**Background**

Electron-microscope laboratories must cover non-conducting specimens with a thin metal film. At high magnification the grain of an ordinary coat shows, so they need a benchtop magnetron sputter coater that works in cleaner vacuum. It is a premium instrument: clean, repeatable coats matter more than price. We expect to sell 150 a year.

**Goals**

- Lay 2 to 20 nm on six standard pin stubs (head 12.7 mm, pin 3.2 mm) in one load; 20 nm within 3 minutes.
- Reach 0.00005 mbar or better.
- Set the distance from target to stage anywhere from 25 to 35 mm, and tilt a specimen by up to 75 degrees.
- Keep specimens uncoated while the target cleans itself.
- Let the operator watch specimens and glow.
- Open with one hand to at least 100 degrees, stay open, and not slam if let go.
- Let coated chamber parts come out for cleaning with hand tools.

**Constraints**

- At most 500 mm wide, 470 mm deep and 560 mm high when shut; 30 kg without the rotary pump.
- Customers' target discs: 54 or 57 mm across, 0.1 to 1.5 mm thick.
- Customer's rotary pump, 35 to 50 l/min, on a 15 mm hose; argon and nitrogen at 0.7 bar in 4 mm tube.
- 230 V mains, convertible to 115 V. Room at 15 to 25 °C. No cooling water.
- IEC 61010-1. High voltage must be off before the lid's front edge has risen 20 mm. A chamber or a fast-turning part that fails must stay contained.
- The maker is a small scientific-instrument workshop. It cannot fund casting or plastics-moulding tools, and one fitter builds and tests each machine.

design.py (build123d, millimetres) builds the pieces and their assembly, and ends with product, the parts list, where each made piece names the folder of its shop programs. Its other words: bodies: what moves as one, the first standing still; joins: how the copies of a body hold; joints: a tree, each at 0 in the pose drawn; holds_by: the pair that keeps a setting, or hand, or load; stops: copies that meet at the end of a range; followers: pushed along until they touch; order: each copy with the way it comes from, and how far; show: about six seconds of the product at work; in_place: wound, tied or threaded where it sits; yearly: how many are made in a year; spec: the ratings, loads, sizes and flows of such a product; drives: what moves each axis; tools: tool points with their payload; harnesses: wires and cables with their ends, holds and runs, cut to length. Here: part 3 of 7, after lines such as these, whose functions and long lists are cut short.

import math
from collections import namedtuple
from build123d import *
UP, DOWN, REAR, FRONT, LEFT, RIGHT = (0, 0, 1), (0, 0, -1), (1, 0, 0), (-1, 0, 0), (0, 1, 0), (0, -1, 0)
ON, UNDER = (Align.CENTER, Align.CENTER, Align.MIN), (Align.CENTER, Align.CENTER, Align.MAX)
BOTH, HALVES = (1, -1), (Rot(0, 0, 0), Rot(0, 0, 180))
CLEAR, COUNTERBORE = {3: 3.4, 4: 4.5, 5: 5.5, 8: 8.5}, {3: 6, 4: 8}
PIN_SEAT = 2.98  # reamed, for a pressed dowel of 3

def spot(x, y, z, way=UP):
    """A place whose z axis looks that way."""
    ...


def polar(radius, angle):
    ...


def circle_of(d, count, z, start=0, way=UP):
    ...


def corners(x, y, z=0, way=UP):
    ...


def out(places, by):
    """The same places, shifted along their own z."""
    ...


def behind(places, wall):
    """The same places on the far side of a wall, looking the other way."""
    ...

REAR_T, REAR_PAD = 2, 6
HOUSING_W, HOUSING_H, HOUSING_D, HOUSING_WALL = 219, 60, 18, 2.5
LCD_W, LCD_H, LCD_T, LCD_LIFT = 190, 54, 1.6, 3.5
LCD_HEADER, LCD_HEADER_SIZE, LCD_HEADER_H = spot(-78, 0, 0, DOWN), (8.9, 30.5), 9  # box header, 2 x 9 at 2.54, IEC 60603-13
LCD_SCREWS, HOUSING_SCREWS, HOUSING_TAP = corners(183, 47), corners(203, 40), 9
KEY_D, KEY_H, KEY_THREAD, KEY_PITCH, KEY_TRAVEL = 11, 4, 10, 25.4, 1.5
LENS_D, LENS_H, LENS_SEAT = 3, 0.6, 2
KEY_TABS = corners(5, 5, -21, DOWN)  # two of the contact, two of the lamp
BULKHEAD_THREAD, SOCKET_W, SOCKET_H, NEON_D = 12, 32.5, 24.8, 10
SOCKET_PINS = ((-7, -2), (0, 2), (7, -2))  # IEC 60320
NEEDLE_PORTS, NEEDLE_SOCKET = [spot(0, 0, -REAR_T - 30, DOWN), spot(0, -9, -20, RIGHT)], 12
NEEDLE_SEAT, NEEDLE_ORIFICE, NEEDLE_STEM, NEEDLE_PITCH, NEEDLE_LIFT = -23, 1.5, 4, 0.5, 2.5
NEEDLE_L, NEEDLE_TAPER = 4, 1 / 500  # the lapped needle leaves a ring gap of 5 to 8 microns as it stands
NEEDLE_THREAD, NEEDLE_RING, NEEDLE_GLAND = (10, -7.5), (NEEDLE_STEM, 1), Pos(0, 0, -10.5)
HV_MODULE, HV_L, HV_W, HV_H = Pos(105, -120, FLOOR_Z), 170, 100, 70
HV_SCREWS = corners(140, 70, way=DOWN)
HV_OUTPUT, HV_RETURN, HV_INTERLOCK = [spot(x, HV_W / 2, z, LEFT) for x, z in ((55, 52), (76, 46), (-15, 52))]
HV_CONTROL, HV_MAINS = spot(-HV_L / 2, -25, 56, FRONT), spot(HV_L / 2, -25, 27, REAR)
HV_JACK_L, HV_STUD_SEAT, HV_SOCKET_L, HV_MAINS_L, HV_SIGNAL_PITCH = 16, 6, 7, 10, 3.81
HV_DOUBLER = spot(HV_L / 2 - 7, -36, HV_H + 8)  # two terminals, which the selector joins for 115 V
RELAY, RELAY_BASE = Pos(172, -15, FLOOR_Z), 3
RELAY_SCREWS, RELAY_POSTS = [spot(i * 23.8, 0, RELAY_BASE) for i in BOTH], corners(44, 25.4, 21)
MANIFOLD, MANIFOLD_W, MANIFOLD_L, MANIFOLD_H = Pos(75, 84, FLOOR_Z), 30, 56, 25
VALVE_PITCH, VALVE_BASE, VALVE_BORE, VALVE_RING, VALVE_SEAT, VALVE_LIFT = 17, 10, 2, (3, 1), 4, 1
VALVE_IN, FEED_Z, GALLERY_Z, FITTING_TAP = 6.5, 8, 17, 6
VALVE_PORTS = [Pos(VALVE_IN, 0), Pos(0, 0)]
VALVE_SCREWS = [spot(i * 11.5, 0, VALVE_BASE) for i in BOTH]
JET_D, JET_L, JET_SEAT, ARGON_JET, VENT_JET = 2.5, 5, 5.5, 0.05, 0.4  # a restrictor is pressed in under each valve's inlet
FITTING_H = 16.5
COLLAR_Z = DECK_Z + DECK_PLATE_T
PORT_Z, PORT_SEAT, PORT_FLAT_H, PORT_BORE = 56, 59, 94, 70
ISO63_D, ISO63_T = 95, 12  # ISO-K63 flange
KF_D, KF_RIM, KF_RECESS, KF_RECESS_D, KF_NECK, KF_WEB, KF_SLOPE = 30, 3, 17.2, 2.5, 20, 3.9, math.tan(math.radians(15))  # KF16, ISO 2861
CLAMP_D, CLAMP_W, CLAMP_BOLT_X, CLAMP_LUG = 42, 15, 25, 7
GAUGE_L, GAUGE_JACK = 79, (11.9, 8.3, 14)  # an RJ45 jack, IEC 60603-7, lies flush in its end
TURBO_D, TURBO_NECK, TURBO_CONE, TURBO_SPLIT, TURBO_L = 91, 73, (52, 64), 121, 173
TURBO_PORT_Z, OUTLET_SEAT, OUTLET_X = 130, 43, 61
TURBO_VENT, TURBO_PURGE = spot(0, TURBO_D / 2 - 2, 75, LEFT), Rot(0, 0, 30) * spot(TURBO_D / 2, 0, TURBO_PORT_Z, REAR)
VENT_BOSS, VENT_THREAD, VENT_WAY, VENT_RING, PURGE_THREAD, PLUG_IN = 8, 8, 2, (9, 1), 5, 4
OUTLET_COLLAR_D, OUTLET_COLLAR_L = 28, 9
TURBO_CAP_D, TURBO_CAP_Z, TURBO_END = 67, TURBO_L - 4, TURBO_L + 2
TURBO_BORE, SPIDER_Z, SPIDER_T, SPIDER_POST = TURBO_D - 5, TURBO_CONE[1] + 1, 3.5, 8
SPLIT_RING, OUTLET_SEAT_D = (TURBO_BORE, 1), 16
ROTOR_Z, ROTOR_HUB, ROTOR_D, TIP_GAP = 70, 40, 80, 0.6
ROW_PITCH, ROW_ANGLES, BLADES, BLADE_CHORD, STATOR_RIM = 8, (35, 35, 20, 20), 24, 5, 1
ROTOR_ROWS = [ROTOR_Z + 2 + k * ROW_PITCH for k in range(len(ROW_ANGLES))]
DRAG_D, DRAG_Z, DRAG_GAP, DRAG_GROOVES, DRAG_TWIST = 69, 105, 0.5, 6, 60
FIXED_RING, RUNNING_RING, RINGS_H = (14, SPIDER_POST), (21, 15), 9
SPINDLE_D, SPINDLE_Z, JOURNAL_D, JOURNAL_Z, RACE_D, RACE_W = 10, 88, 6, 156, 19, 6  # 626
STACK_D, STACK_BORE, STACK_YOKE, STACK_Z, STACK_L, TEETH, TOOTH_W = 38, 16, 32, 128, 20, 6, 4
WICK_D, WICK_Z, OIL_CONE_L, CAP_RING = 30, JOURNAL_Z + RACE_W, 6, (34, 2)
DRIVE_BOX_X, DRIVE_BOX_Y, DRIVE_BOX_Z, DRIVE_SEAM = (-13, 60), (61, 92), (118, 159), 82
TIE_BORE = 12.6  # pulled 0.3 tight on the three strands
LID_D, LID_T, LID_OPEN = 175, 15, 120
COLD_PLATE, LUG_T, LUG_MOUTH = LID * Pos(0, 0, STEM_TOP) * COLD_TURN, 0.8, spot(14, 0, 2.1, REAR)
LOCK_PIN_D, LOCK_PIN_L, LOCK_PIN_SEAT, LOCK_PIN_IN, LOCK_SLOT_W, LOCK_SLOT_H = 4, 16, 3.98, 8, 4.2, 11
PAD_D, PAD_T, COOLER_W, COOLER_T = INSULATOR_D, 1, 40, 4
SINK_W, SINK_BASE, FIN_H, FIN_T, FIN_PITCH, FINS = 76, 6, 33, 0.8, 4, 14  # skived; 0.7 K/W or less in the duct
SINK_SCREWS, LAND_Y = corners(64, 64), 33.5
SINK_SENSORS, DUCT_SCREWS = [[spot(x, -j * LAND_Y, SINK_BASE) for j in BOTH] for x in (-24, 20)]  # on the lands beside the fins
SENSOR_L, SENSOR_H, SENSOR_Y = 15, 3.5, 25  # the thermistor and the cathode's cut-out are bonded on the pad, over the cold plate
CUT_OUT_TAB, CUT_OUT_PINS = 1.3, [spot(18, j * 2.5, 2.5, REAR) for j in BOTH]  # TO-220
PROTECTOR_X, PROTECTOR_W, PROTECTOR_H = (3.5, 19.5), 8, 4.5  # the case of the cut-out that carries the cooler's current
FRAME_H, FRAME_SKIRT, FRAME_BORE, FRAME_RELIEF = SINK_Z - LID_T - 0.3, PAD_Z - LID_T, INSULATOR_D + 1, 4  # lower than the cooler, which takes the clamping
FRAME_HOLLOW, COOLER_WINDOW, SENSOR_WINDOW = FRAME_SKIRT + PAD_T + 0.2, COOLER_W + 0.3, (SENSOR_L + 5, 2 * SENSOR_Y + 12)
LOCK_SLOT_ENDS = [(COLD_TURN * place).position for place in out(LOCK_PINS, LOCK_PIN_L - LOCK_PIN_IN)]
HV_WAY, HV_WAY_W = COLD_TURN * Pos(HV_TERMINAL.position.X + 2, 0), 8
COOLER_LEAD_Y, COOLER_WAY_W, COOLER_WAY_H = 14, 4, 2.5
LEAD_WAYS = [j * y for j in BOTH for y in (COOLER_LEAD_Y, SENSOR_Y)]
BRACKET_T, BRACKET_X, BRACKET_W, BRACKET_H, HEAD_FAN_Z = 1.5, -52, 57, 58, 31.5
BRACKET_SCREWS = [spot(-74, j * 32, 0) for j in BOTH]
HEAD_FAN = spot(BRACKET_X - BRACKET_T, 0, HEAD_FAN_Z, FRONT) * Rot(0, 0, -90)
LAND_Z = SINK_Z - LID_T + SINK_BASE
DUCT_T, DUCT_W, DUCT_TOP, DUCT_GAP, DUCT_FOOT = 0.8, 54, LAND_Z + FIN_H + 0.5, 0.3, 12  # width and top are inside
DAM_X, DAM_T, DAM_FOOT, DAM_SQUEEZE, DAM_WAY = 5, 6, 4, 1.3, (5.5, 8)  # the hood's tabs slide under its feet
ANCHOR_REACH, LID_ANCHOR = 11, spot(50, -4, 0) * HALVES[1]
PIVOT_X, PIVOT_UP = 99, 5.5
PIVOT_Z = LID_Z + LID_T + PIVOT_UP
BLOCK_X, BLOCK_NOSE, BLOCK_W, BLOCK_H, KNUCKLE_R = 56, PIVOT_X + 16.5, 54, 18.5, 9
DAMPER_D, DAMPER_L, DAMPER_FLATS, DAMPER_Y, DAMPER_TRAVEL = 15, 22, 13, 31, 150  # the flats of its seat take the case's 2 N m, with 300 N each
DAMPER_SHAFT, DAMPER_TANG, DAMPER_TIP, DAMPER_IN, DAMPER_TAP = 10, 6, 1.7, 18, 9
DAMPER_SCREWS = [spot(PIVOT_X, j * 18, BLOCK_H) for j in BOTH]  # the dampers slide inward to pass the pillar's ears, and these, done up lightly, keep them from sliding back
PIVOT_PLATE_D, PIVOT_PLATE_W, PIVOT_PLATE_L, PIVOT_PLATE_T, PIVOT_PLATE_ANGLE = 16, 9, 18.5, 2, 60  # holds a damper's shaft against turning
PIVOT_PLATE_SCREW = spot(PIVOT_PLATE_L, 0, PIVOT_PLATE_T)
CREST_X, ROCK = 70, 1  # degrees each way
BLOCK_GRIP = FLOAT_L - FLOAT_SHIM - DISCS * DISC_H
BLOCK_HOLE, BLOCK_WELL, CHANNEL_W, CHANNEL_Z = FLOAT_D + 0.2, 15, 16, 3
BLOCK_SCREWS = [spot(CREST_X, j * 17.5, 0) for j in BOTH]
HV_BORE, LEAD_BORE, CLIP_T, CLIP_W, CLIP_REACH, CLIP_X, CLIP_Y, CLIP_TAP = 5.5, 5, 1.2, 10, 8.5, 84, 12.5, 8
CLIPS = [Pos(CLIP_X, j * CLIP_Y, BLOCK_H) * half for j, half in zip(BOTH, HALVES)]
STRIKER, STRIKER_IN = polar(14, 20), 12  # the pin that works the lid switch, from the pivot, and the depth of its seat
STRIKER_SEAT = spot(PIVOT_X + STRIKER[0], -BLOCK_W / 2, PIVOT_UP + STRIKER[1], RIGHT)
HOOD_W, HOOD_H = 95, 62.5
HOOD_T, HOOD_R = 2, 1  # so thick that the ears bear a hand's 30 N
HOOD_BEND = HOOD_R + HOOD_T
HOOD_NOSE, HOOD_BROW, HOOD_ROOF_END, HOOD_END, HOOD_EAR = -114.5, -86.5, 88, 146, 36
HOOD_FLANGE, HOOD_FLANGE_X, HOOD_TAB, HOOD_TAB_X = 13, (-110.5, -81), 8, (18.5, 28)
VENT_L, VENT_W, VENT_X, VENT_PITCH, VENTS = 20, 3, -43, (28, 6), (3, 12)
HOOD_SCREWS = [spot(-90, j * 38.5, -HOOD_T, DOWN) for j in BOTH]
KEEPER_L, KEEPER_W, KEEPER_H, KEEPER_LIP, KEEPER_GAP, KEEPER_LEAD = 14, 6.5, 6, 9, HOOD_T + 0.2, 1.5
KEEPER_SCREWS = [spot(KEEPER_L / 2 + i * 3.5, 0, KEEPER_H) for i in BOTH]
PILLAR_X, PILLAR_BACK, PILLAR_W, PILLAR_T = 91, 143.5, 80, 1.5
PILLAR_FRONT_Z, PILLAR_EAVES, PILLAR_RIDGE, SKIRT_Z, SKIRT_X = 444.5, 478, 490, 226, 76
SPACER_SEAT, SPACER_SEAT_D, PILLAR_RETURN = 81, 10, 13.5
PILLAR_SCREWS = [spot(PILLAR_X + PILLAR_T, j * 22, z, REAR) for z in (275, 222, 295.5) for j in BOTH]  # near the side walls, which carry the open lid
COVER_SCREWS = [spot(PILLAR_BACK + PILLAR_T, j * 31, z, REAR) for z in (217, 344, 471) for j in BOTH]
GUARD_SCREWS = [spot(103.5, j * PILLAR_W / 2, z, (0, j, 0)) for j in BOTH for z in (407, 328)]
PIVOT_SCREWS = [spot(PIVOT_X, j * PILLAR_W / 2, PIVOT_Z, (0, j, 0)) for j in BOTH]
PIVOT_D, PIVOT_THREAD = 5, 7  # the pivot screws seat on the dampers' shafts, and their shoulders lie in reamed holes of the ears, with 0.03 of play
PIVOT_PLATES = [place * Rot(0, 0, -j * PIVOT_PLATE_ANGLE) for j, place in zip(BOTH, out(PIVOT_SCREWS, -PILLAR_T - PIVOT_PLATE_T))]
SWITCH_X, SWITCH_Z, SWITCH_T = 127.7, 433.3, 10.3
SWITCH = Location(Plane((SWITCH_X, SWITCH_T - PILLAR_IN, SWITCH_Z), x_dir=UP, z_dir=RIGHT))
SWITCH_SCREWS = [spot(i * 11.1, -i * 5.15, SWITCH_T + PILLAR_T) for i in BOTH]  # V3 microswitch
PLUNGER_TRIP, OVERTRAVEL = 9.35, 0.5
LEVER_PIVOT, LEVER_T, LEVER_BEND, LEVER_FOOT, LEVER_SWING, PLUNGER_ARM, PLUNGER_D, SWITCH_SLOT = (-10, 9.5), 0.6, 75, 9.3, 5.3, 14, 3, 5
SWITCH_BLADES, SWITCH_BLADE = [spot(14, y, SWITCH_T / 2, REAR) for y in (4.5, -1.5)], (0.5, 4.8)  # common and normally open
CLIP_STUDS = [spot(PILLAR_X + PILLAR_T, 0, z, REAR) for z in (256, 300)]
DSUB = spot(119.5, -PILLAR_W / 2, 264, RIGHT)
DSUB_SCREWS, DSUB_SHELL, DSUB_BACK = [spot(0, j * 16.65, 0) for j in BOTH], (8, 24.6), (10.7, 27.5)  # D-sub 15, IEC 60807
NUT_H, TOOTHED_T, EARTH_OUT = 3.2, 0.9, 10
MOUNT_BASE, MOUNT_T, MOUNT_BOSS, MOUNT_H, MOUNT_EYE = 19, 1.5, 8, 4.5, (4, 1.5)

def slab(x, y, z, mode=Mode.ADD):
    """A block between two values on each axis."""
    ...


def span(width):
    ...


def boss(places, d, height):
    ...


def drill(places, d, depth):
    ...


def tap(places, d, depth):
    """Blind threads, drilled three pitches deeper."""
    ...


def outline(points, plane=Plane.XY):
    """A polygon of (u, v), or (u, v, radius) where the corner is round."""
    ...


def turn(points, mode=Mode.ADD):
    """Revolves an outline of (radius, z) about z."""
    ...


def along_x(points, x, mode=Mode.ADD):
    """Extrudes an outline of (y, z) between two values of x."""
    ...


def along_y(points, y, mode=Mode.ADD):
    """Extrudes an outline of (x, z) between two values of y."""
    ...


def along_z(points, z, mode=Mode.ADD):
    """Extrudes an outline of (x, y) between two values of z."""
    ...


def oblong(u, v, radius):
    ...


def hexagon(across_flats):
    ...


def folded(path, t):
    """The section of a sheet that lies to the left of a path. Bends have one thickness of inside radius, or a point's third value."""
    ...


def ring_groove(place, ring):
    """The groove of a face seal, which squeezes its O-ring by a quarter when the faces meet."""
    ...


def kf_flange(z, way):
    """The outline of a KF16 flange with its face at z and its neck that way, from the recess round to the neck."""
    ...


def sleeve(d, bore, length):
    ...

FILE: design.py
def make_cooler_frame():  # locates pad and cooler, and shuts the live cold plate in
    with BuildPart() as frame:
        along_z(oblong(span(SINK_W), span(SINK_W), 4), (0, FRAME_H))
        drill([spot(0, 0, 0, DOWN)], FRAME_BORE, FRAME_HOLLOW)
        Box(COOLER_WINDOW, COOLER_WINDOW, FRAME_H, align=ON, mode=Mode.SUBTRACT)
        drill(corners(*[COOLER_WINDOW - FRAME_RELIEF / 2] * 2, way=DOWN), FRAME_RELIEF, FRAME_H)
        along_z(oblong(*map(span, SENSOR_WINDOW), 3), (0, FRAME_H), Mode.SUBTRACT)
        with BuildSketch():
            SlotCenterPoint((0, 0), (LOCK_SLOT_ENDS[0].X, LOCK_SLOT_ENDS[0].Y), LOCK_SLOT_W)
        extrude(amount=LOCK_SLOT_H, mode=Mode.SUBTRACT)
        with BuildSketch(HV_WAY):
            SlotCenterPoint((0, -SINK_W / 2), (0, 0), HV_WAY_W)
        extrude(amount=FRAME_SKIRT, mode=Mode.SUBTRACT)
        for way in LEAD_WAYS:
            slab((0, SINK_W / 2), [way + y for y in span(COOLER_WAY_W)], (FRAME_H - COOLER_WAY_H, FRAME_H), Mode.SUBTRACT)
        drill(out(SINK_SCREWS, FRAME_H), CLEAR[3], FRAME_H)
    return frame.part


def make_heat_sink():
    with BuildPart() as sink:
        Box(SINK_W, SINK_W, SINK_BASE, align=ON)
        with GridLocations(0, FIN_PITCH, 1, FINS):
            Box(SINK_W, FIN_T, SINK_BASE + FIN_H, align=ON)
        drill(out(SINK_SCREWS, SINK_BASE), CLEAR[3], SINK_BASE)
        drill(SINK_SENSORS + DUCT_SCREWS, 3, SINK_BASE)  # M3
    return sink.part


def make_fan_duct():
    t, y, foot = DUCT_T, DUCT_W / 2, [DUCT_SCREWS[0].position.X + x for x in span(DUCT_FOOT)]
    front, back = BRACKET_X + DUCT_GAP, SINK_W / 2
    with BuildPart() as duct:
        along_x(folded([(-y, DUCT_GAP), (-y, DUCT_TOP), (y, DUCT_TOP), (y, DUCT_GAP)], t), (front, back))
        slab((-back - DUCT_GAP, back), span(SINK_W), (0, LAND_Z + DUCT_GAP), Mode.SUBTRACT)  # ahead of the sink its sides reach down to the lid
        slab((foot[0] - 1, foot[1] + 1), span(SINK_W), (0, LAND_Z + 3 * t), Mode.SUBTRACT)  # bend reliefs
        for j in BOTH:
            along_x([(j * u, *rest) for u, *rest in folded([(y, LAND_Z + 5 * t), (y, LAND_Z), (back, LAND_Z)], t)], foot)
        drill(out(DUCT_SCREWS, LAND_Z - SINK_BASE + t), CLEAR[3], t)
    return duct.part


def make_air_dam():
    y, x = HOOD_W / 2 - HOOD_T + DAM_SQUEEZE, (0, DAM_T)
    with BuildPart() as dam:
        along_x(oblong((-y, y), (DAM_FOOT, HOOD_H - HOOD_T + DAM_SQUEEZE), HOOD_R + DAM_SQUEEZE), x)
        slab(x, span(SINK_W), (0, LAND_Z), Mode.SUBTRACT)
        along_x(oblong(span(DUCT_W + 2 * DUCT_T), (0, DUCT_TOP + DUCT_T), 2 * DUCT_T), x, Mode.SUBTRACT)
        for j in BOTH:
            slab(x, [j * LAND_Y + u for u in span(DAM_WAY[0])], (0, LAND_Z + DAM_WAY[1]), Mode.SUBTRACT)  # for the leads of fan and cut-outs
    return dam.part


def make_fan_bracket():
    with BuildPart() as bracket:
        along_y(folded([(-78, 0), (BRACKET_X, 0), (BRACKET_X, BRACKET_H)], BRACKET_T), span(BRACKET_W))  # the air of the rear slots passes beside its wall
        fillet(bracket.edges().filter_by(Axis.X).group_by(Axis.Z)[-1], 2 * HOOD_R)
        along_z(oblong((-108, -66), span(HOOD_W - 2 * HOOD_BEND - 1), 2), (0, BRACKET_T))  # shuts the hood's nose from below
        drill(out(BRACKET_SCREWS, BRACKET_T), CLEAR[4], BRACKET_T)
        drill(out(HOOD_SCREWS, -HOOD_T), CLINCH_HOLE[3], BRACKET_T)
        drill([HEAD_FAN], FAN_BORE - 1.2, BRACKET_T)
        drill([HEAD_FAN * place for place in FAN_SCREWS], CLINCH_HOLE[4], BRACKET_T)
    return bracket.part


def make_hood():
    t, r, y, edge = HOOD_T, HOOD_R, HOOD_W / 2, 0.5
    eaves, brow = HOOD_H - HOOD_BEND, HOOD_BROW + 2  # the ears stay below the roof's bends, which begin here
    lean = (HOOD_BROW - HOOD_NOSE) / (HOOD_H + t)
    chin, top = (HOOD_NOSE + (HOOD_BEND + t) * lean, HOOD_BEND), (HOOD_BROW - HOOD_BEND * lean, eaves)  # where the front's bends begin
    side = [chin, (HOOD_FLANGE_X[1], chin[1]), (HOOD_FLANGE_X[1], edge), (HOOD_ROOF_END, edge, 10), (HOOD_END, HOOD_EAR, 5), (HOOD_END, eaves, 3), top]
    with BuildPart() as hood:
        along_x(folded([(y, eaves - t), (y, HOOD_H, r), (-y, HOOD_H, r), (-y, eaves - t)], t), (brow, HOOD_ROOF_END))
        along_y(folded([(brow + 5, HOOD_H), (HOOD_BROW, HOOD_H, r), chin], t), span(HOOD_W - 2 * HOOD_BEND))
        along_y(folded([top, chin], t), span(HOOD_W - 2 * t - 0.4))
        along_y(folded([top, (HOOD_NOSE, -t, r), (HOOD_NOSE + HOOD_FLANGE, -t)], t), span(HOOD_W - 2 * HOOD_FLANGE - 1))
        for j in BOTH:
            along_y(side, sorted((j * (y - t), j * y)))
            for x, z, reach in ((HOOD_FLANGE_X, -t, HOOD_FLANGE), (HOOD_TAB_X, 0, HOOD_TAB)):  # a flange under the fan bracket, a tab under the keeper
                slab((x[0] - t, x[1] + t), (j * (y - t), j * y), (-t, z + HOOD_BEND + t / 2), Mode.SUBTRACT)
                along_x([(j * u, *rest) for u, *rest in folded([(y - reach, z), (y, z, r), (y, z + 2 * HOOD_BEND)], t)], x)
        with BuildSketch(Plane.XY.offset(HOOD_H)):
            with Locations((VENT_X, 0)), GridLocations(*VENT_PITCH, *VENTS):
                SlotOverall(VENT_L, VENT_W)
        extrude(amount=-t, mode=Mode.SUBTRACT)
        drill(HOOD_SCREWS, CLEAR[3], t)
    return hood.part


def make_hood_keeper():
    with BuildPart() as keeper:
        slab((-KEEPER_LIP, KEEPER_L), span(KEEPER_W), (0, KEEPER_H))
        slab((-KEEPER_LIP, 0), span(KEEPER_W), (0, KEEPER_GAP), Mode.SUBTRACT)
        chamfer(keeper.edges().group_by(Axis.X)[0].sort_by(Axis.Z)[0], KEEPER_LEAD)
        drill(KEEPER_SCREWS, CLEAR[3], KEEPER_H)
    return keeper.part


# ---- Hinge and pillar

def damper_seat():  # broached, H7
    with BuildSketch() as seat:
        Circle(DAMPER_D / 2)
        Rectangle(DAMPER_D, DAMPER_FLATS, mode=Mode.INTERSECT)
    return seat.sketch


def make_hinge_block():
    slope, heel = math.tan(math.radians(ROCK)), PIVOT_X + 2
    chin = (BLOCK_NOSE - heel) / math.tan(math.radians(180 - LID_OPEN))  # the nose's slope clears the pillar's wall when the lid is open
    underside = [(x, abs(x - CREST_X) * slope) for x in (BLOCK_X, CREST_X, heel)]
    with BuildPart() as block:
        with BuildSketch(Plane.XZ) as side:
            add(outline([*underside, (BLOCK_NOSE, chin, 3), (BLOCK_NOSE, BLOCK_H, 3), (BLOCK_X, BLOCK_H)]))
            with Locations((PIVOT_X, PIVOT_UP)):
                Circle(KNUCKLE_R)
            fillet(side.vertices().filter_by(lambda v: v.Y < PIVOT_UP and v.X > CREST_X + 1), 10.5)
            with Locations((PIVOT_X, PIVOT_UP)):
                add(damper_seat(), mode=Mode.SUBTRACT)
        extrude(amount=BLOCK_W / 2, both=True)
        with Locations(*out(BLOCK_SCREWS, BLOCK_H)):
            CounterBoreHole(BLOCK_HOLE / 2, BLOCK_WELL / 2, BLOCK_H - BLOCK_GRIP)
        slab((BLOCK_X, BLOCK_NOSE), span(CHANNEL_W), (CHANNEL_Z, BLOCK_H), Mode.SUBTRACT)  # for the head's leads
        drill([STRIKER_SEAT], PIN_SEAT, STRIKER_IN)
        drill(DAMPER_SCREWS, 4, BLOCK_H - PIVOT_UP)  # M4
        tap(CLIPS, 3, CLIP_TAP)
    return block.part


def pivot_plate_blank():
    with BuildPart() as plate:
        with BuildSketch() as plan:
            Circle(PIVOT_PLATE_D / 2)
            SlotCenterPoint((PIVOT_PLATE_L / 2, 0), (0, 0), PIVOT_PLATE_W)
            fillet(plan.vertices().filter_by_position(Axis.X, 1, PIVOT_PLATE_L / 2), 3)
            with BuildSketch(mode=Mode.SUBTRACT):
                Circle(DAMPER_SHAFT / 2 + 0.1)
                Rectangle(PIVOT_PLATE_D, DAMPER_TANG + 0.2, mode=Mode.INTERSECT)
        extrude(amount=PIVOT_PLATE_T)
    return plate.part


def make_pivot_plate():
    with BuildPart() as plate:
        add(pivot_plate_blank())
        drill([PIVOT_PLATE_SCREW], 3, PIVOT_PLATE_T)  # M3
    return plate.part


def pillar_blank():
    y, lip, bend = PILLAR_W / 2, PILLAR_W / 2 - PILLAR_RETURN, 2 * PILLAR_T
    ear, slot = PILLAR_X + bend, PILLAR_X + bend + 2  # a relief parts the hinge's ears from the front wall; they begin behind its bends
    open_lid = Pos(PIVOT_X, 0, PIVOT_Z) * Rot(0, LID_OPEN, 0)
    peak, knee = [(open_lid * Pos(-reach, 0, -PIVOT_UP)).position for reach in (50, 10)]  # the open lid leans on this edge
    gable = [(PILLAR_X, COLLAR_Z), (PILLAR_BACK, COLLAR_Z), (PILLAR_BACK, PILLAR_EAVES - 1), (PILLAR_BACK - bend, PILLAR_EAVES - 1), (PILLAR_BACK - bend, PILLAR_EAVES + 2),
             (peak.X, peak.Z, 2), (knee.X, knee.Z, 2), (ear, knee.Z - 2, 2), (ear, PILLAR_FRONT_Z + PILLAR_T),
             (slot, PILLAR_FRONT_Z + PILLAR_T, 0.6), (slot, PILLAR_FRONT_Z, 0.6), (PILLAR_X, PILLAR_FRONT_Z)]
    with BuildPart() as pillar:
        along_z(folded([(PILLAR_BACK, lip), (PILLAR_BACK, y), (PILLAR_X, y), (PILLAR_X, -y), (PILLAR_BACK, -y), (PILLAR_BACK, -lip)], PILLAR_T), (COLLAR_Z, PILLAR_RIDGE))
        along_y(gable, span(PILLAR_W), Mode.INTERSECT)
        drill(PILLAR_SCREWS, CLEAR[4], PILLAR_T)
        drill(CLIP_STUDS, 3, PILLAR_T)
        drill(out([plate * PIVOT_PLATE_SCREW for plate in PIVOT_PLATES], PILLAR_T), CLEAR[3], PILLAR_T)  # under the hood
        drill(GUARD_SCREWS + out(COVER_SCREWS, -PILLAR_T), CLINCH_HOLE[3], PILLAR_T)
        with BuildSketch(*[SWITCH * place for place in SWITCH_SCREWS]):
            SlotOverall(SWITCH_SLOT, CLEAR[3])
        extrude(amount=-PILLAR_T, mode=Mode.SUBTRACT)
        with BuildSketch(DSUB):
            Rectangle(*[size + 0.5 for size in DSUB_BACK])
            SlotCenterPoint((0, 0), DSUB_SCREWS[0].position, CLEAR[3])
        extrude(amount=-PILLAR_T, mode=Mode.SUBTRACT)
        with Locations(DSUB * Pos(-1, -33)):
            Box(10, 14, PILLAR_T, align=UNDER, mode=Mode.SUBTRACT)  # spare cable way
    return pillar.part


def make_pillar():
    with BuildPart() as pillar:
        add(pillar_blank())
        drill(PIVOT_SCREWS, PIVOT_D, PILLAR_T)  # H7, in line
    return pillar.part


def make_pillar_cover():
    x, y, rise = PILLAR_BACK + PILLAR_T, PILLAR_W / 2 + PILLAR_T + 0.2, PILLAR_RIDGE - PILLAR_EAVES
    with BuildPart() as cover:
        along_y(folded([(PILLAR_BACK - rise, PILLAR_RIDGE), (PILLAR_BACK, PILLAR_EAVES), (PILLAR_BACK, COLLAR_Z)], PILLAR_T), span(PILLAR_W - 3))
        along_z(folded([(SKIRT_X, -y), (x, -y), (x, y), (SKIRT_X, y)], PILLAR_T), (COLLAR_Z, SKIRT_Z))
        drill(COVER_SCREWS, CLEAR[3], PILLAR_T)
    return cover.part


# ---- Bought: turbo pump with its drive

def make_turbo_envelope():
    r, neck, rim = TURBO_D / 2 - 0.5, TURBO_NECK / 2, ISO63_D / 2
    with BuildPart() as envelope:
        turn([(PORT_BORE / 2, 0), (rim, 0), (rim, ISO63_T), (rim - 2.5, ISO63_T), (rim - 2.5, ISO63_T - 2), (rim - 7.5, ISO63_T - 2), (rim - 7.5, ISO63_T), (neck, ISO63_T),
              (neck, TURBO_CONE[0], 3), (r, TURBO_CONE[1], 3), (r, TURBO_SPLIT), (TURBO_BORE / 2, TURBO_SPLIT), (TURBO_BORE / 2, SPIDER_Z),
              (neck - 2.5, TURBO_CONE[0] + 1), (neck - 2.5, 4.5), (PORT_BORE / 2, 4.5)])
        boss([TURBO_VENT], 13, VENT_BOSS)
        mouth = TURBO_VENT * Pos(0, 0, VENT_BOSS)
        drill([mouth], VENT_THREAD, PLUG_IN + 1)
        drill([mouth], VENT_WAY, VENT_BOSS + 2)
        ring_groove(mouth, VENT_RING)
        ring_groove(spot(0, 0, TURBO_SPLIT), SPLIT_RING)
    return envelope.part


def make_turbo_screen():  # keeps splinters from the blades; its mesh is drawn coarse
    r, pitch = PORT_BORE / 2, 6
    with BuildPart() as screen:
        turn([(0, 4), (r - 1.5, 4), (r - 1.5, 0.5), (r, 0.5), (r, 4.5), (0, 4.5)])
        drill([place * Pos(0, 0, 4.5) for place in HexLocations(pitch / 2, 13, 13).local_locations if place.position.length < r - 4.5], pitch - 0.6, 0.5)
    return screen.part


def make_turbo_vent_screw():
    with BuildPart() as screw:
        turn([*shank(VENT_THREAD, PLUG_IN), (VENT_THREAD / 2, 0), (10, 0), (10, 8, 1), (5, 8), (5, 7), (0, 7)])
        drill(circle_of(21, 18, 8), 2, 8)
    return screw.part


def make_turbo_base():
    r, cap, column, root = TURBO_D / 2, TURBO_CAP_D / 2, STACK_D / 2 + 3, TURBO_D / 2 - 7
    fins = [point for z in (143, 153, 163) for point in ((r, z, 0.8), (root, z), (root, z + 4), (r, z + 4, 0.8))]
    wells = [spot(*polar(39.5, angle), TURBO_L) for angle in (90, 35, 145, 215, 232, 308, 325)]
    with BuildPart() as base:
        turn([(0, TURBO_SPLIT), (column, TURBO_SPLIT), (column, TURBO_PORT_Z + 8), (root, TURBO_PORT_Z + 8), (root, TURBO_SPLIT), (r, TURBO_SPLIT), *fins, (r, TURBO_L, 1),
              (cap, TURBO_L), (cap, TURBO_CAP_Z), (0, TURBO_CAP_Z)])
        for d, z in ((STACK_D, STACK_Z + STACK_L), (STACK_YOKE + 2, JOURNAL_Z - 2), (STACK_BORE, JOURNAL_Z)):
            drill([spot(0, 0, TURBO_SPLIT, DOWN)], d, z - TURBO_SPLIT)
        for d, z in ((WICK_D, WICK_Z), (RACE_D, JOURNAL_Z)):
            drill([spot(0, 0, TURBO_CAP_Z)], d, TURBO_CAP_Z - z)
        ring_groove(spot(0, 0, TURBO_CAP_Z), CAP_RING)
        slab(span(57), (-57, -35), (125, 155.5))  # cooling block
        drill(wells, 7, 4)
        boss(out(wells[:1], -4), 6, 3)  # screw head
        drill(wells[:1], 3, 3)
        for way in (REAR, LEFT):
            drill([spot(r * way[0], r * way[1], TURBO_PORT_Z, way)], OUTLET_SEAT_D, r - OUTLET_SEAT)
        drill([spot(r, 0, TURBO_PORT_Z, REAR)], 14, 16)
        drill([TURBO_PURGE], 12, 2)
        drill([TURBO_PURGE], PURGE_THREAD, r - root + 1)
    return base.part


def make_turbo_cap():
    with BuildPart() as cap:
        turn([(0, TURBO_CAP_Z), (TURBO_CAP_D / 2, TURBO_CAP_Z), (TURBO_CAP_D / 2, TURBO_END, 1), (0, TURBO_END)])
        drill(circle_of(48, 4, TURBO_END), 3, 4)  # for a pin spanner
        drill([spot(0, 0, TURBO_END)], 8, 1)
    return cap.part


def saddle():
    """Fits a fitting to the round of the pump, outside its own seat."""
    with BuildPart() as barrel:
        Cylinder(TURBO_D / 2, TURBO_L, align=ON)
        drill([spot(TURBO_D / 2 * way[0], TURBO_D / 2 * way[1], TURBO_PORT_Z, way) for way in (REAR, LEFT)], OUTLET_SEAT_D - 0.1, TURBO_D / 2 - OUTLET_SEAT)
    add(barrel.part, mode=Mode.SUBTRACT)


def make_turbo_outlet():
    length, collar = OUTLET_X - OUTLET_SEAT, OUTLET_COLLAR_D / 2
    neck, rim = length - OUTLET_COLLAR_L, spot(OUTLET_SEAT + OUTLET_COLLAR_L, 0, TURBO_PORT_Z, REAR)
    section = [(7, KF_RECESS_D), *kf_flange(0, 1), (KF_NECK / 2, neck), (collar, neck, 0.6), (collar, length), (7, length)]
    with BuildPart() as outlet:
        revolve(outline(section, Plane((OUTLET_X, 0, TURBO_PORT_Z), x_dir=LEFT, z_dir=UP)), axis=Axis((0, 0, TURBO_PORT_Z), REAR))
        drill([rim * Rot(0, 0, 25 + 90 * k) * spot(collar, 0, -3, REAR) for k in range(4)], 3, 3)  # for a hook spanner
        saddle()
    return outlet.part


def make_turbo_connector():
    with BuildPart() as connector:
        along_y(oblong(span(27), [TURBO_PORT_Z + z for z in span(24)], 3), (OUTLET_SEAT, 47))
        boss([spot(0, 47, TURBO_PORT_Z, LEFT)], 21, DRIVE_BOX_Y[0] - 47)
        boss([spot(i * 10.5, 47, TURBO_PORT_Z + j * 9, LEFT) for i in BOTH for j in BOTH], 5, 2.5)  # screw heads
        saddle()
    return connector.part


def make_turbo_foot():
    with BuildPart() as foot:
        turn([(0, 0), (3.9, 0), (3.4, 3, 1), (0, 3)])
    return foot.part


def make_turbo_plug():
    with BuildPart() as plug:
        turn([*shank(PURGE_THREAD, PLUG_IN), (PURGE_THREAD / 2, 0), (5.5, 0), (5.5, 3, 1), (0, 3)])
        along_z(hexagon(4), (1, 3), Mode.SUBTRACT)
    return plug.part


def blade_row(z, root, tip, angle):
    with Locations(*[Rot(0, 0, 360 * (n + 0.5) / BLADES) * Pos((root + tip) / 2, 0, z) * Rot(angle, 0, 0) for n in range(BLADES)]):
        Box(tip - root, BLADE_CHORD, 0.5)


def make_turbo_rotor():
    hub, disc = ROTOR_HUB / 2, DRAG_Z - 2
    with BuildPart() as rotor:
        turn([(0, ROTOR_Z), (hub, ROTOR_Z), (hub, disc), (DRAG_D / 2, disc), (DRAG_D / 2, DRAG_Z), (0, DRAG_Z)])
        drill([spot(0, 0, ROTOR_Z, DOWN)], RUNNING_RING[0], RINGS_H + 1)
        drill([spot(0, 0, ROTOR_Z, DOWN)], SPIDER_POST + 0.3, RINGS_H + 6)  # touches down on the post before any blade rubs
        drill([spot(0, 0, DRAG_Z)], SPINDLE_D, DRAG_Z - SPINDLE_Z)
        for z, angle in zip(ROTOR_ROWS, ROW_ANGLES):
            blade_row(z, hub - 1, ROTOR_D / 2, -angle)
    return rotor.part

def turbo_stator_half(angle):
    root, tip = ROTOR_HUB / 2 + TIP_GAP, ROTOR_D / 2
    with BuildPart() as stator:
        for outer, inner in ((TURBO_BORE / 2, tip), (root + 1.5, root)):
            Cylinder(outer, STATOR_RIM)
            Hole(inner)
        blade_row(0, root + 0.5, tip + TIP_GAP / 2, angle)
        split(bisect_by=Plane.XZ.offset(0.15))  # sawn in two, to go round the rotor
    return stator.part


def make_turbo_spacer():
    height = ROW_PITCH - STATOR_RIM
    with BuildPart() as spacer:
        add(sleeve(TURBO_BORE, ROTOR_D + 2 * TIP_GAP, height))
        slab(span(2 * VENT_WAY), (0, TURBO_BORE), (height - VENT_WAY, height), Mode.SUBTRACT)  # lets the vent's air in
    return spacer.part


def make_turbo_drag_stator():
    top, bore = ROTOR_ROWS[-1] + (ROW_PITCH + STATOR_RIM) / 2, DRAG_D / 2 + DRAG_GAP
    with BuildPart() as stator:
        turn([(ROTOR_D / 2 + TIP_GAP, top), (TURBO_BORE / 2, top), (TURBO_BORE / 2, TURBO_SPLIT), (bore, TURBO_SPLIT), (bore, DRAG_Z), (ROTOR_D / 2 + TIP_GAP, DRAG_Z)])
        with BuildSketch(Plane.XY.offset(DRAG_Z - 1), mode=Mode.PRIVATE) as grooves, PolarLocations(bore - 0.5, DRAG_GROOVES):
            Rectangle(7, 22)
        for groove in grooves.sketch.faces():
            add(Solid.extrude_linear_with_rotation(groove, (0, 0, DRAG_Z - 1), (0, 0, TURBO_SPLIT - DRAG_Z + 2), DRAG_TWIST), mode=Mode.SUBTRACT)
    return stator.part


def make_turbo_spider():
    with BuildPart() as spider:
        add(sleeve(TURBO_BORE, ROTOR_D + 2 * TIP_GAP, SPIDER_T))
        with PolarLocations(TURBO_BORE / 4, 3):
            Box(ROTOR_D / 2, 3, SPIDER_T, align=ON)
        Cylinder(FIXED_RING[0] / 2, ROTOR_Z - SPIDER_Z, align=ON)
        Cylinder(SPIDER_POST / 2, ROTOR_Z - SPIDER_Z + RINGS_H + 5, align=ON)
    return spider.part


def make_turbo_spindle():
    with BuildPart() as spindle:
        boss([spot(0, 0, SPINDLE_Z)], SPINDLE_D, JOURNAL_Z - SPINDLE_Z)
        boss([spot(0, 0, JOURNAL_Z)], JOURNAL_D, RACE_W + OIL_CONE_L)
    return spindle.part


def make_turbo_oil_cone():  # lifts oil from the wick to the bearing
    with BuildPart() as cone:
        Cone(SPINDLE_D / 2, JOURNAL_D / 2 + 0.8, OIL_CONE_L, align=ON)
        Hole(JOURNAL_D / 2)
    return cone.part


def make_turbo_stack():
    with BuildPart() as stack:
        add(sleeve(STACK_D, STACK_YOKE, STACK_L))
        with PolarLocations((STACK_YOKE + STACK_BORE) / 4, TEETH):
            Box((STACK_YOKE - STACK_BORE) / 2 + 2, TOOTH_W, STACK_L, align=ON)
        Hole(STACK_BORE / 2)
    return stack.part


def make_turbo_winding():
    build, along = 3, (STACK_BORE / 2 + 1.5, STACK_YOKE / 2 - 1)
    with BuildPart() as winding:
        along_x(oblong(span(TOOTH_W + 2 * build), (-build, STACK_L + build), build), along)
        slab(along, span(TOOTH_W), (0, STACK_L), Mode.SUBTRACT)
    return winding.part


def make_turbo_drive():
    (x0, x1), (y0, y1), middle = DRIVE_BOX_X, DRIVE_BOX_Y, sum(DRIVE_BOX_Z) / 2
    with BuildPart() as drive:
        along_y(oblong(DRIVE_BOX_X, DRIVE_BOX_Z, 3.5), DRIVE_BOX_Y)
        fillet(drive.edges().group_by(Axis.Y)[-1] + drive.edges().group_by(Axis.Y)[0], 2)
        slab(DRIVE_BOX_X, (DRIVE_SEAM, DRIVE_SEAM + 0.5), DRIVE_BOX_Z, Mode.SUBTRACT)
        along_y(oblong((x0 + 0.5, x1 - 0.5), (DRIVE_BOX_Z[0] + 0.5, DRIVE_BOX_Z[1] - 0.5), 3), (DRIVE_SEAM, DRIVE_SEAM + 0.5))  # seam of its lid
        for k in range(10):
            x = x0 + 4 + 7.2 * k
            slab((x - 0.8, x + 0.8), (y0 - 4, y0 + 1), (DRIVE_BOX_Z[0] + 2 if x > 18 else TURBO_PORT_Z + 18, DRIVE_BOX_Z[1] - 1.5))  # fins
        boss([spot(0, y0 - 6, TURBO_PORT_Z, LEFT)], 32, 6.5)  # collar round the pump's connector
        drill([spot(0, y0 - 6, TURBO_PORT_Z, RIGHT)], 21, 6)
        boss([spot(0, y0 - 3, TURBO_PORT_Z - 15, DOWN)], 4, 13)  # its locking pin
        along_x(oblong((73, 86), [TURBO_PORT_Z + 2 + z for z in span(16)], 2), (x1 - 1, x1 + 6))  # cable clamp
        boss([spot(x1 + 3.2, 85, TURBO_PORT_Z + 2 + j * 5, LEFT) for j in BOTH], 5, 3.5)
        drill([spot(x0 + x, y1, DRIVE_BOX_Z[1] - 10, LEFT) for x in (11, 20, 46, 64)], 2.5, 1.5)  # lamps and trimmers
        screws = [spot(x, y1, middle, LEFT) for x in (x0 + 4.5, x1 - 4.5)]
        drill(screws, 4.6, 0.4)
        with Locations(*screws):
            Box(2.6, 0.6, 2.4, mode=Mode.SUBTRACT)
            Box(0.6, 2.6, 2.4, mode=Mode.SUBTRACT)
    return drive.part


def make_turbo_socket():
    with BuildPart() as socket:
        along_z(oblong(span(12.5), span(39.2), 1), (0, 1))
        along_z(oblong(*map(span, DSUB_SHELL), 2), (-7, 7))
        along_z(oblong(*map(span, DSUB_BACK), 2), (-4, 0))
        boss(DSUB_SCREWS, 5, 6)
        drill(behind(DSUB_SCREWS, 0), 3, 6)  # M3
    return socket.part


def make_turbo_lead_plug():
    with BuildPart() as plug:
        along_x([(-20.5, 1), (20.5, 1), (20.5, 10), (13.5, 10), (13.5, 24), (7, 35), (-7, 35), (-13.5, 24), (-13.5, 10), (-20.5, 10)], span(15.5))
        chamfer(plug.faces().sort_by(Axis.X)[0].edges() + plug.faces().sort_by(Axis.X)[-1].edges(), 1)
        along_z(oblong(*map(span, DSUB_SHELL), 2), (1, 7), Mode.SUBTRACT)
        drill(out(DSUB_SCREWS, 6), 5.2, 6)
        drill(out(DSUB_SCREWS, 10), 3.2, 4)
        boss([spot(0, 0, 35)], 10, 4)
    return plug.part


def make_plug_screw():
    with BuildPart() as screw:
        turn([*shank(3, 6), (1.5, 0), (2.1, 0), (2.1, 12), (2.75, 12), (2.75, 22, 0.5), (0, 22)])
        slab(span(0.8), span(6), (21, 22), Mode.SUBTRACT)
    return screw.part


def make_cable_tie():
    with BuildPart() as tie:
        turn([(TIE_BORE / 2, -1.8), (TIE_BORE / 2 + 1, -1.8), (TIE_BORE / 2 + 1, 1.8), (TIE_BORE / 2, 1.8)])
        slab((6.8, 11), span(5.5), span(5.5))
    return tie.part


# ---- Bought: vacuum and gas parts

def make_clamp_half():
    r, bore, root = CLAMP_D / 2, KF_NECK / 2 + 1, KF_D / 2 + 2
    flank = [(radius, KF_WEB / 2 + KF_RIM + KF_SLOPE * (KF_D / 2 - radius)) for radius in (bore, root)]
    with BuildPart() as half:
        turn([(bore, -CLAMP_W / 2), (r, -CLAMP_W / 2, 4), (r, CLAMP_W / 2, 4), (bore, CLAMP_W / 2)])
        along_x([(1, -CLAMP_W / 2), (CLAMP_LUG, -CLAMP_W / 2, 3), (CLAMP_LUG, CLAMP_W / 2, 3), (1, CLAMP_W / 2)], (bore, CLAMP_BOLT_X + 6))  # lug
        slab((r, CLAMP_BOLT_X + 6), (0, CLAMP_LUG - 1.5), span(CLAMP_W - 3), Mode.SUBTRACT)
        slab((CLAMP_BOLT_X - 2.2, CLAMP_BOLT_X + 6), (0, CLAMP_LUG), span(4.4), Mode.SUBTRACT)
        turn([*flank, *[(radius, -z) for radius, z in flank[::-1]]], Mode.SUBTRACT)
        slab(span(2 * CLAMP_D), (-r, 1), span(CLAMP_W), Mode.SUBTRACT)
        along_z([(-r - 6, 0), (2 - r, 0), (2 - r, 5), (-r - 6, 5, 4)], span(8))  # hinge link
    return half.part


def make_clamp_bolt():
    with BuildPart() as bolt:
        turn([(0, -CLAMP_LUG - 3), (4, -CLAMP_LUG - 3, 1.5), (4, -CLAMP_LUG), (2, -CLAMP_LUG), (2, CLAMP_LUG + 10), (0, CLAMP_LUG + 10)])
    return bolt.part


def make_clamp_wing_nut():
    with BuildPart() as nut:
        along_y([(-4, 8), (4, 8), (12, 11, 1), (12, 19, 1.5), (-12, 19, 1.5), (-12, 11, 1)], span(7))
        Cylinder(4.8, 11, align=ON)
        drill([spot(0, 0, 0, DOWN)], 4, 12)
    return nut.part


def make_gauge():
    with BuildPart() as gauge:
        turn([(0, 26), (8, 26), (8, KF_RECESS_D), *kf_flange(0, 1), (KF_NECK / 2, 28), (0, 28)])
        along_z(oblong(span(33), span(33), 4), (28, GAUGE_L))
        with Locations((0, 0, GAUGE_L)):
            Box(*GAUGE_JACK, align=UNDER, mode=Mode.SUBTRACT)
    return gauge.part


def make_push_fitting(thread, length):
    with BuildPart() as fitting:
        turn([(0, -length), (thread / 2 - 0.5, -length), (thread / 2, 0.5 - length), (thread / 2, 0), (4.9, 0), (4.9, 14.5), (3, 14.5), (3, 15.5), (4, 15.5), (4, FITTING_H), (0, FITTING_H)])
        along_z(hexagon(thread + 5), (0, 4))
        Hole(1.25)
        drill([spot(0, 0, FITTING_H)], 4.2, 14)
    return fitting.part


def make_gas_inlet():
    with BuildPart() as inlet:
        turn([(0, -22), (4, -22), (4, -20), (BULKHEAD_THREAD / 2, -20), (BULKHEAD_THREAD / 2, 7), (4, 7), (4, 9), (0, 9)])
        along_z(hexagon(15), (0, 4))
        Hole(2.1)
    return inlet.part


def make_needle_valve():
    with BuildPart() as valve:
        slab(span(18), span(18), (-REAR_T - 30, -REAR_T))
        boss([spot(0, 0, -REAR_T)], BULKHEAD_THREAD, REAR_T + 10)
        boss(NEEDLE_PORTS, 10, NEEDLE_SOCKET)
        drill([spot(0, 0, NEEDLE_THREAD[0])], 5, NEEDLE_THREAD[0] - NEEDLE_THREAD[1])  # M5 x 0.5
        drill([spot(0, 0, 0)], NEEDLE_STEM + 0.05, -NEEDLE_SEAT)
        drill(out(NEEDLE_PORTS, NEEDLE_SOCKET), 4.2, NEEDLE_SOCKET)
        drill(NEEDLE_PORTS, NEEDLE_ORIFICE, 10)
        with Locations(NEEDLE_GLAND):
            Cylinder(NEEDLE_STEM / 2 + 0.8, 1.4, mode=Mode.SUBTRACT)  # squeezes the packing by a fifth
    return valve.part


def make_needle_knob():
    shut, r, stem = NEEDLE_SEAT + NEEDLE_LIFT, NEEDLE_ORIFICE / 2, NEEDLE_STEM / 2
    needle = [(0, shut - NEEDLE_L), (r - NEEDLE_L * NEEDLE_TAPER, shut - NEEDLE_L), (r, shut), (stem, shut + 1), (stem, -4)]  # its shoulder shuts the seat
    with BuildPart() as knob:
        turn([*needle, (2.5, -4), (2.5, 14), (5.5, 14), (5.5, 30.5, 0.8), (0, 30.5)])
    return knob.part


def restrictor(orifice):
    r, bore, jewel = JET_D / 2 + 0.01, 0.75, 0.25
    with BuildPart() as jet:
        turn([(bore, 0), (r - 0.2, 0), (r, 0.5), (r, JET_L), (orifice / 2, JET_L), (orifice / 2, JET_L - jewel), (bore, JET_L - jewel)])
    return jet.part


def make_solenoid_valve():
    with BuildPart() as valve:
        slab(span(MANIFOLD_W), span(15), (0, VALVE_BASE))
        along_z(oblong(span(16), span(15), 2), (VALVE_BASE, 40))  # coil
        for j in BOTH:
            slab(span(2.8), (j * 4, j * 4.5), (40, 46))
        drill(VALVE_SCREWS, 3.2, VALVE_BASE)
        for port in behind(VALVE_PORTS, 0):
            drill([port], VALVE_BORE, VALVE_SEAT)
            ring_groove(port, VALVE_RING)
        along_z(oblong((-3.5, VALVE_IN + 1.5), span(7), 3), (VALVE_SEAT, VALVE_SEAT + 3), Mode.SUBTRACT)
        drill([spot(0, 0, VALVE_SEAT, DOWN)], 5.1, 20 + VALVE_LIFT)
    return valve.part


def make_valve_plunger():
    with BuildPart() as plunger:
        boss([spot(0, 0, VALVE_SEAT)], 5, 20)
    return plunger.part


# ---- Bought: electrical parts

def shroud(place, x, y, height, depth, wall=1):
    """The socket of a unit, open so deep for its plug."""
    with Locations(place):
        Box(x, y, height, align=ON)
    with Locations(*out([place], height)):
        Box(x - 2 * wall, y - 2 * wall, depth, align=UNDER, mode=Mode.SUBTRACT)


def make_display():
    with BuildPart() as display:
        slab(span(LCD_W), span(LCD_H), (0, LCD_T))
        slab(span(166), span(40), (LCD_T, HOUSING_D - HOUSING_WALL - LCD_LIFT - 0.2))
        drill(out(LCD_SCREWS, LCD_T), CLEAR[3], LCD_T)
        shroud(LCD_HEADER, *LCD_HEADER_SIZE, LCD_HEADER_H, 6.5)
    return display.part


def make_key_body():
    with BuildPart() as body:
        turn([(0, -16), (KEY_THREAD / 2, -16), (KEY_THREAD / 2, 0), (KEY_D / 2 + 0.3, 0), (KEY_D / 2 + 0.3, 0.6), (3, 0.6), (3, -6 - KEY_TRAVEL), (0, -6 - KEY_TRAVEL)])
        with Locations(*KEY_TABS):
            Box(0.4, 2, 5, align=UNDER)
    return body.part


def make_key_cap():
    with BuildPart() as cap:
        turn([(0, -6), (2.95, -6), (2.95, 0.6 + KEY_TRAVEL), (KEY_D / 2, 0.6 + KEY_TRAVEL), (KEY_D / 2, KEY_H, 1.2), (0, KEY_H)])
    return cap.part


def make_lit_key_cap():
    with BuildPart() as cap:
        add(make_key_cap())
        drill([spot(0, 0, KEY_H)], LENS_D, LENS_SEAT)
    return cap.part


def make_key_lamp():
    with BuildPart() as lens:
        turn([(0, KEY_H - LENS_SEAT), (LENS_D / 2, KEY_H - LENS_SEAT), (LENS_D / 2, KEY_H + LENS_H, 0.5), (0, KEY_H + LENS_H)])
    return lens.part


def make_lid_switch():
    with BuildPart() as switch:
        along_z(oblong(span(27.8), span(15.9), 1), (0, SWITCH_T))
        for z in ((0, 2.5), (SWITCH_T - 2.5, SWITCH_T)):
            slab((LEVER_PIVOT[0] - 2.5, LEVER_PIVOT[0] + 2.5), (7, 11.5), z)  # ears of the lever
        boss([spot(LEVER_PIVOT[0] + PLUNGER_ARM, PLUNGER_TRIP - OVERTRAVEL, SWITCH_T / 2, RIGHT)], PLUNGER_D, 2)  # plunger, pressed in
        drill([spot(*LEVER_PIVOT, SWITCH_T)], 1.7, SWITCH_T)
        drill(out(SWITCH_SCREWS, -PILLAR_T), 3.1, SWITCH_T)
        with Locations(*out(SWITCH_BLADES, -1)):
            Box(*SWITCH_BLADE, 9, align=ON)
    return switch.part


def make_switch_lever():
    x, y = LEVER_PIVOT[0], LEVER_PIVOT[1] - LEVER_T / 2
    pin_x, pin_y = PIVOT_Z + STRIKER[1] - SWITCH_Z, SWITCH_X - PIVOT_X - STRIKER[0]
    bend, (rise, reach) = math.radians(LEVER_BEND), polar(LEVER_FOOT, LEVER_BEND)
    low = y + (PLUNGER_TRIP - OVERTRAVEL - y) * (pin_x - x) / (PLUNGER_ARM + PLUNGER_D / 2)  # its arm lies on the plunger
    knee = pin_x - (pin_y - low) / math.tan(bend) + (1.5 + LEVER_T) / math.sin(bend)  # and its foot on the striker
    with BuildPart() as lever:
        along_z(folded([(x, y), (knee, low), (knee + rise, low + reach)], LEVER_T), [SWITCH_T / 2 + z for z in span(5)])
        boss([spot(*LEVER_PIVOT, 0.2)], 1.6, SWITCH_T - 0.4)
    return lever.part


def make_cooler():
    with BuildPart() as cooler:
        Box(COOLER_W - 2, COOLER_W - 2, COOLER_T, align=ON)
        for z in ((0, 0.8), (COOLER_T - 0.8, COOLER_T)):
            slab(span(COOLER_W), span(COOLER_W), z)
    return cooler.part


def make_isolating_pad():
    return sleeve(PAD_D, 0, PAD_T)


def ring_terminal(d):
    with BuildPart() as terminal:
        Cylinder(d, LUG_T, align=ON)
        slab((0, 8), span(3), (0, LUG_T))
        boss(behind([LUG_MOUTH], 0), 4, 8)
        drill([spot(0, 0, LUG_T)], d + 0.2, LUG_T)
    return terminal.part


def tie_eye():
    """The bridge that a cable tie passes under."""
    along_z(oblong(span(MOUNT_BOSS), span(MOUNT_BOSS), 1), (0, MOUNT_H))
    slab(span(MOUNT_EYE[0]), span(MOUNT_BOSS), (MOUNT_T, MOUNT_T + MOUNT_EYE[1]), Mode.SUBTRACT)


def make_tie_mount():
    with BuildPart() as mount:
        along_z(oblong(span(MOUNT_BASE), span(MOUNT_BASE), 2), (0, MOUNT_T))
        tie_eye()
    return mount.part


def make_tie_anchor():
    half = MOUNT_BOSS / 2
    with BuildPart() as anchor:
        along_z(oblong((-half, half), (-half, ANCHOR_REACH + half), 1), (0, MOUNT_T))
        tie_eye()
        drill([spot(0, ANCHOR_REACH, MOUNT_T)], CLEAR[3], MOUNT_T)
    return anchor.part


def p_clip(bore):
    middle = [spot(-CLIP_W / 2, -CLIP_REACH, -bore / 2, REAR)]
    with BuildPart() as clip:
        boss(middle, bore + 2 * CLIP_T, CLIP_W)
        slab(span(CLIP_W), (-CLIP_REACH, CLIP_W / 2), (0, CLIP_T))
        drill(behind(middle, 0), bore, CLIP_W)
        drill([spot(0, 0, CLIP_T)], CLEAR[3], CLIP_T)
    return clip.part


def flat_sensor(width):
    with BuildPart() as sensor:
        along_x(oblong(span(width), (0, SENSOR_H), 0.5), span(SENSOR_L))
    return sensor.part


def make_cut_out():
    with BuildPart() as cut_out:
        slab((-3, 14), span(10), (0, CUT_OUT_TAB))
        Hole(1.8)
        slab((3.5, 14), span(10), (0, 4.5))
        with Locations(*CUT_OUT_PINS):
            Box(1.2, 0.5, 4, align=UNDER)
    return cut_out.part


def make_cooler_cut_out():
    with BuildPart() as cut_out:
        slab((-3, PROTECTOR_X[1]), span(PROTECTOR_W), (0, CUT_OUT_TAB))
        Hole(1.6)
        along_x(oblong(span(PROTECTOR_W), (0, PROTECTOR_H), 1), PROTECTOR_X)
    return cut_out.part


def make_hv_module():
    with BuildPart() as module:
        along_x(oblong(span(HV_W), (0, HV_H), 2), span(HV_L))
        with Locations((0, 0, HV_H)), GridLocations(10, 0, 14, 1):
            Box(4, HV_W - 30, 2, mode=Mode.SUBTRACT)  # vents
        with Locations(HV_MAINS):
            Box(30, 14, HV_MAINS_L, align=ON)  # screw terminals
        with Locations(HV_DOUBLER):
            Box(10, 16, 8, align=UNDER)
        for place, ways in ((HV_CONTROL, 4), (HV_INTERLOCK, 2)):
            shroud(place, ways * HV_SIGNAL_PITCH + 3.2, 13.4, HV_SOCKET_L, 6)
        boss([HV_OUTPUT], 9.6, HV_JACK_L)  # SHV, IEC 60498
        boss([HV_RETURN], 8, HV_STUD_SEAT)
        boss([HV_RETURN], 4, HV_STUD_SEAT + 6)  # M4, with its nut
        extrude(outline(hexagon(7), Plane(HV_RETURN).offset(HV_STUD_SEAT + LUG_T)), NUT_H)
        drill(HV_SCREWS, 4, 6)  # M4
    return module.part


def make_pump_relay():
    with BuildPart() as relay:
        along_z(oblong(span(60), span(45), 2), (0, 21))
        for i in BOTH:
            slab((i * 18.5, i * 30), span(11), (RELAY_BASE, 21), Mode.SUBTRACT)
        boss(RELAY_POSTS, 8, 2)
        drill(RELAY_SCREWS, CLEAR[4], RELAY_BASE)
    return relay.part


def make_pump_socket():  # IEC 60320 sheet F
    with BuildPart() as socket:
        along_z(oblong(span(SOCKET_W + 3), span(SOCKET_H + 3), 2), (0, 2))
        slab(span(SOCKET_W - 0.2), span(SOCKET_H - 0.2), (-20, 0))
        for i in BOTH:
            along_y([(i * (SOCKET_W / 2 - 0.2), -REAR_T), (i * (SOCKET_W / 2 + 0.5), -REAR_T), (i * (SOCKET_W / 2 - 0.2), -8)], span(8))  # snaps
        along_z([(-13, -9), (13, -9), (13, 4), (8, 9), (-8, 9), (-13, 4)], (-15, 2), Mode.SUBTRACT)
        along_z([(-11.5, -7.5), (11.5, -7.5), (11.5, 3.4), (7.4, 7.5), (-7.4, 7.5), (-11.5, 3.4)], (-15, 2))
        for x, y in SOCKET_PINS:
            slab((x - 1.2, x + 1.2), (y - 2.5, y + 2.5), (-12, 2), Mode.SUBTRACT)
            slab((x - 0.4, x + 0.4), (y - 2.4, y + 2.4), (-28, -20))
    return socket.part
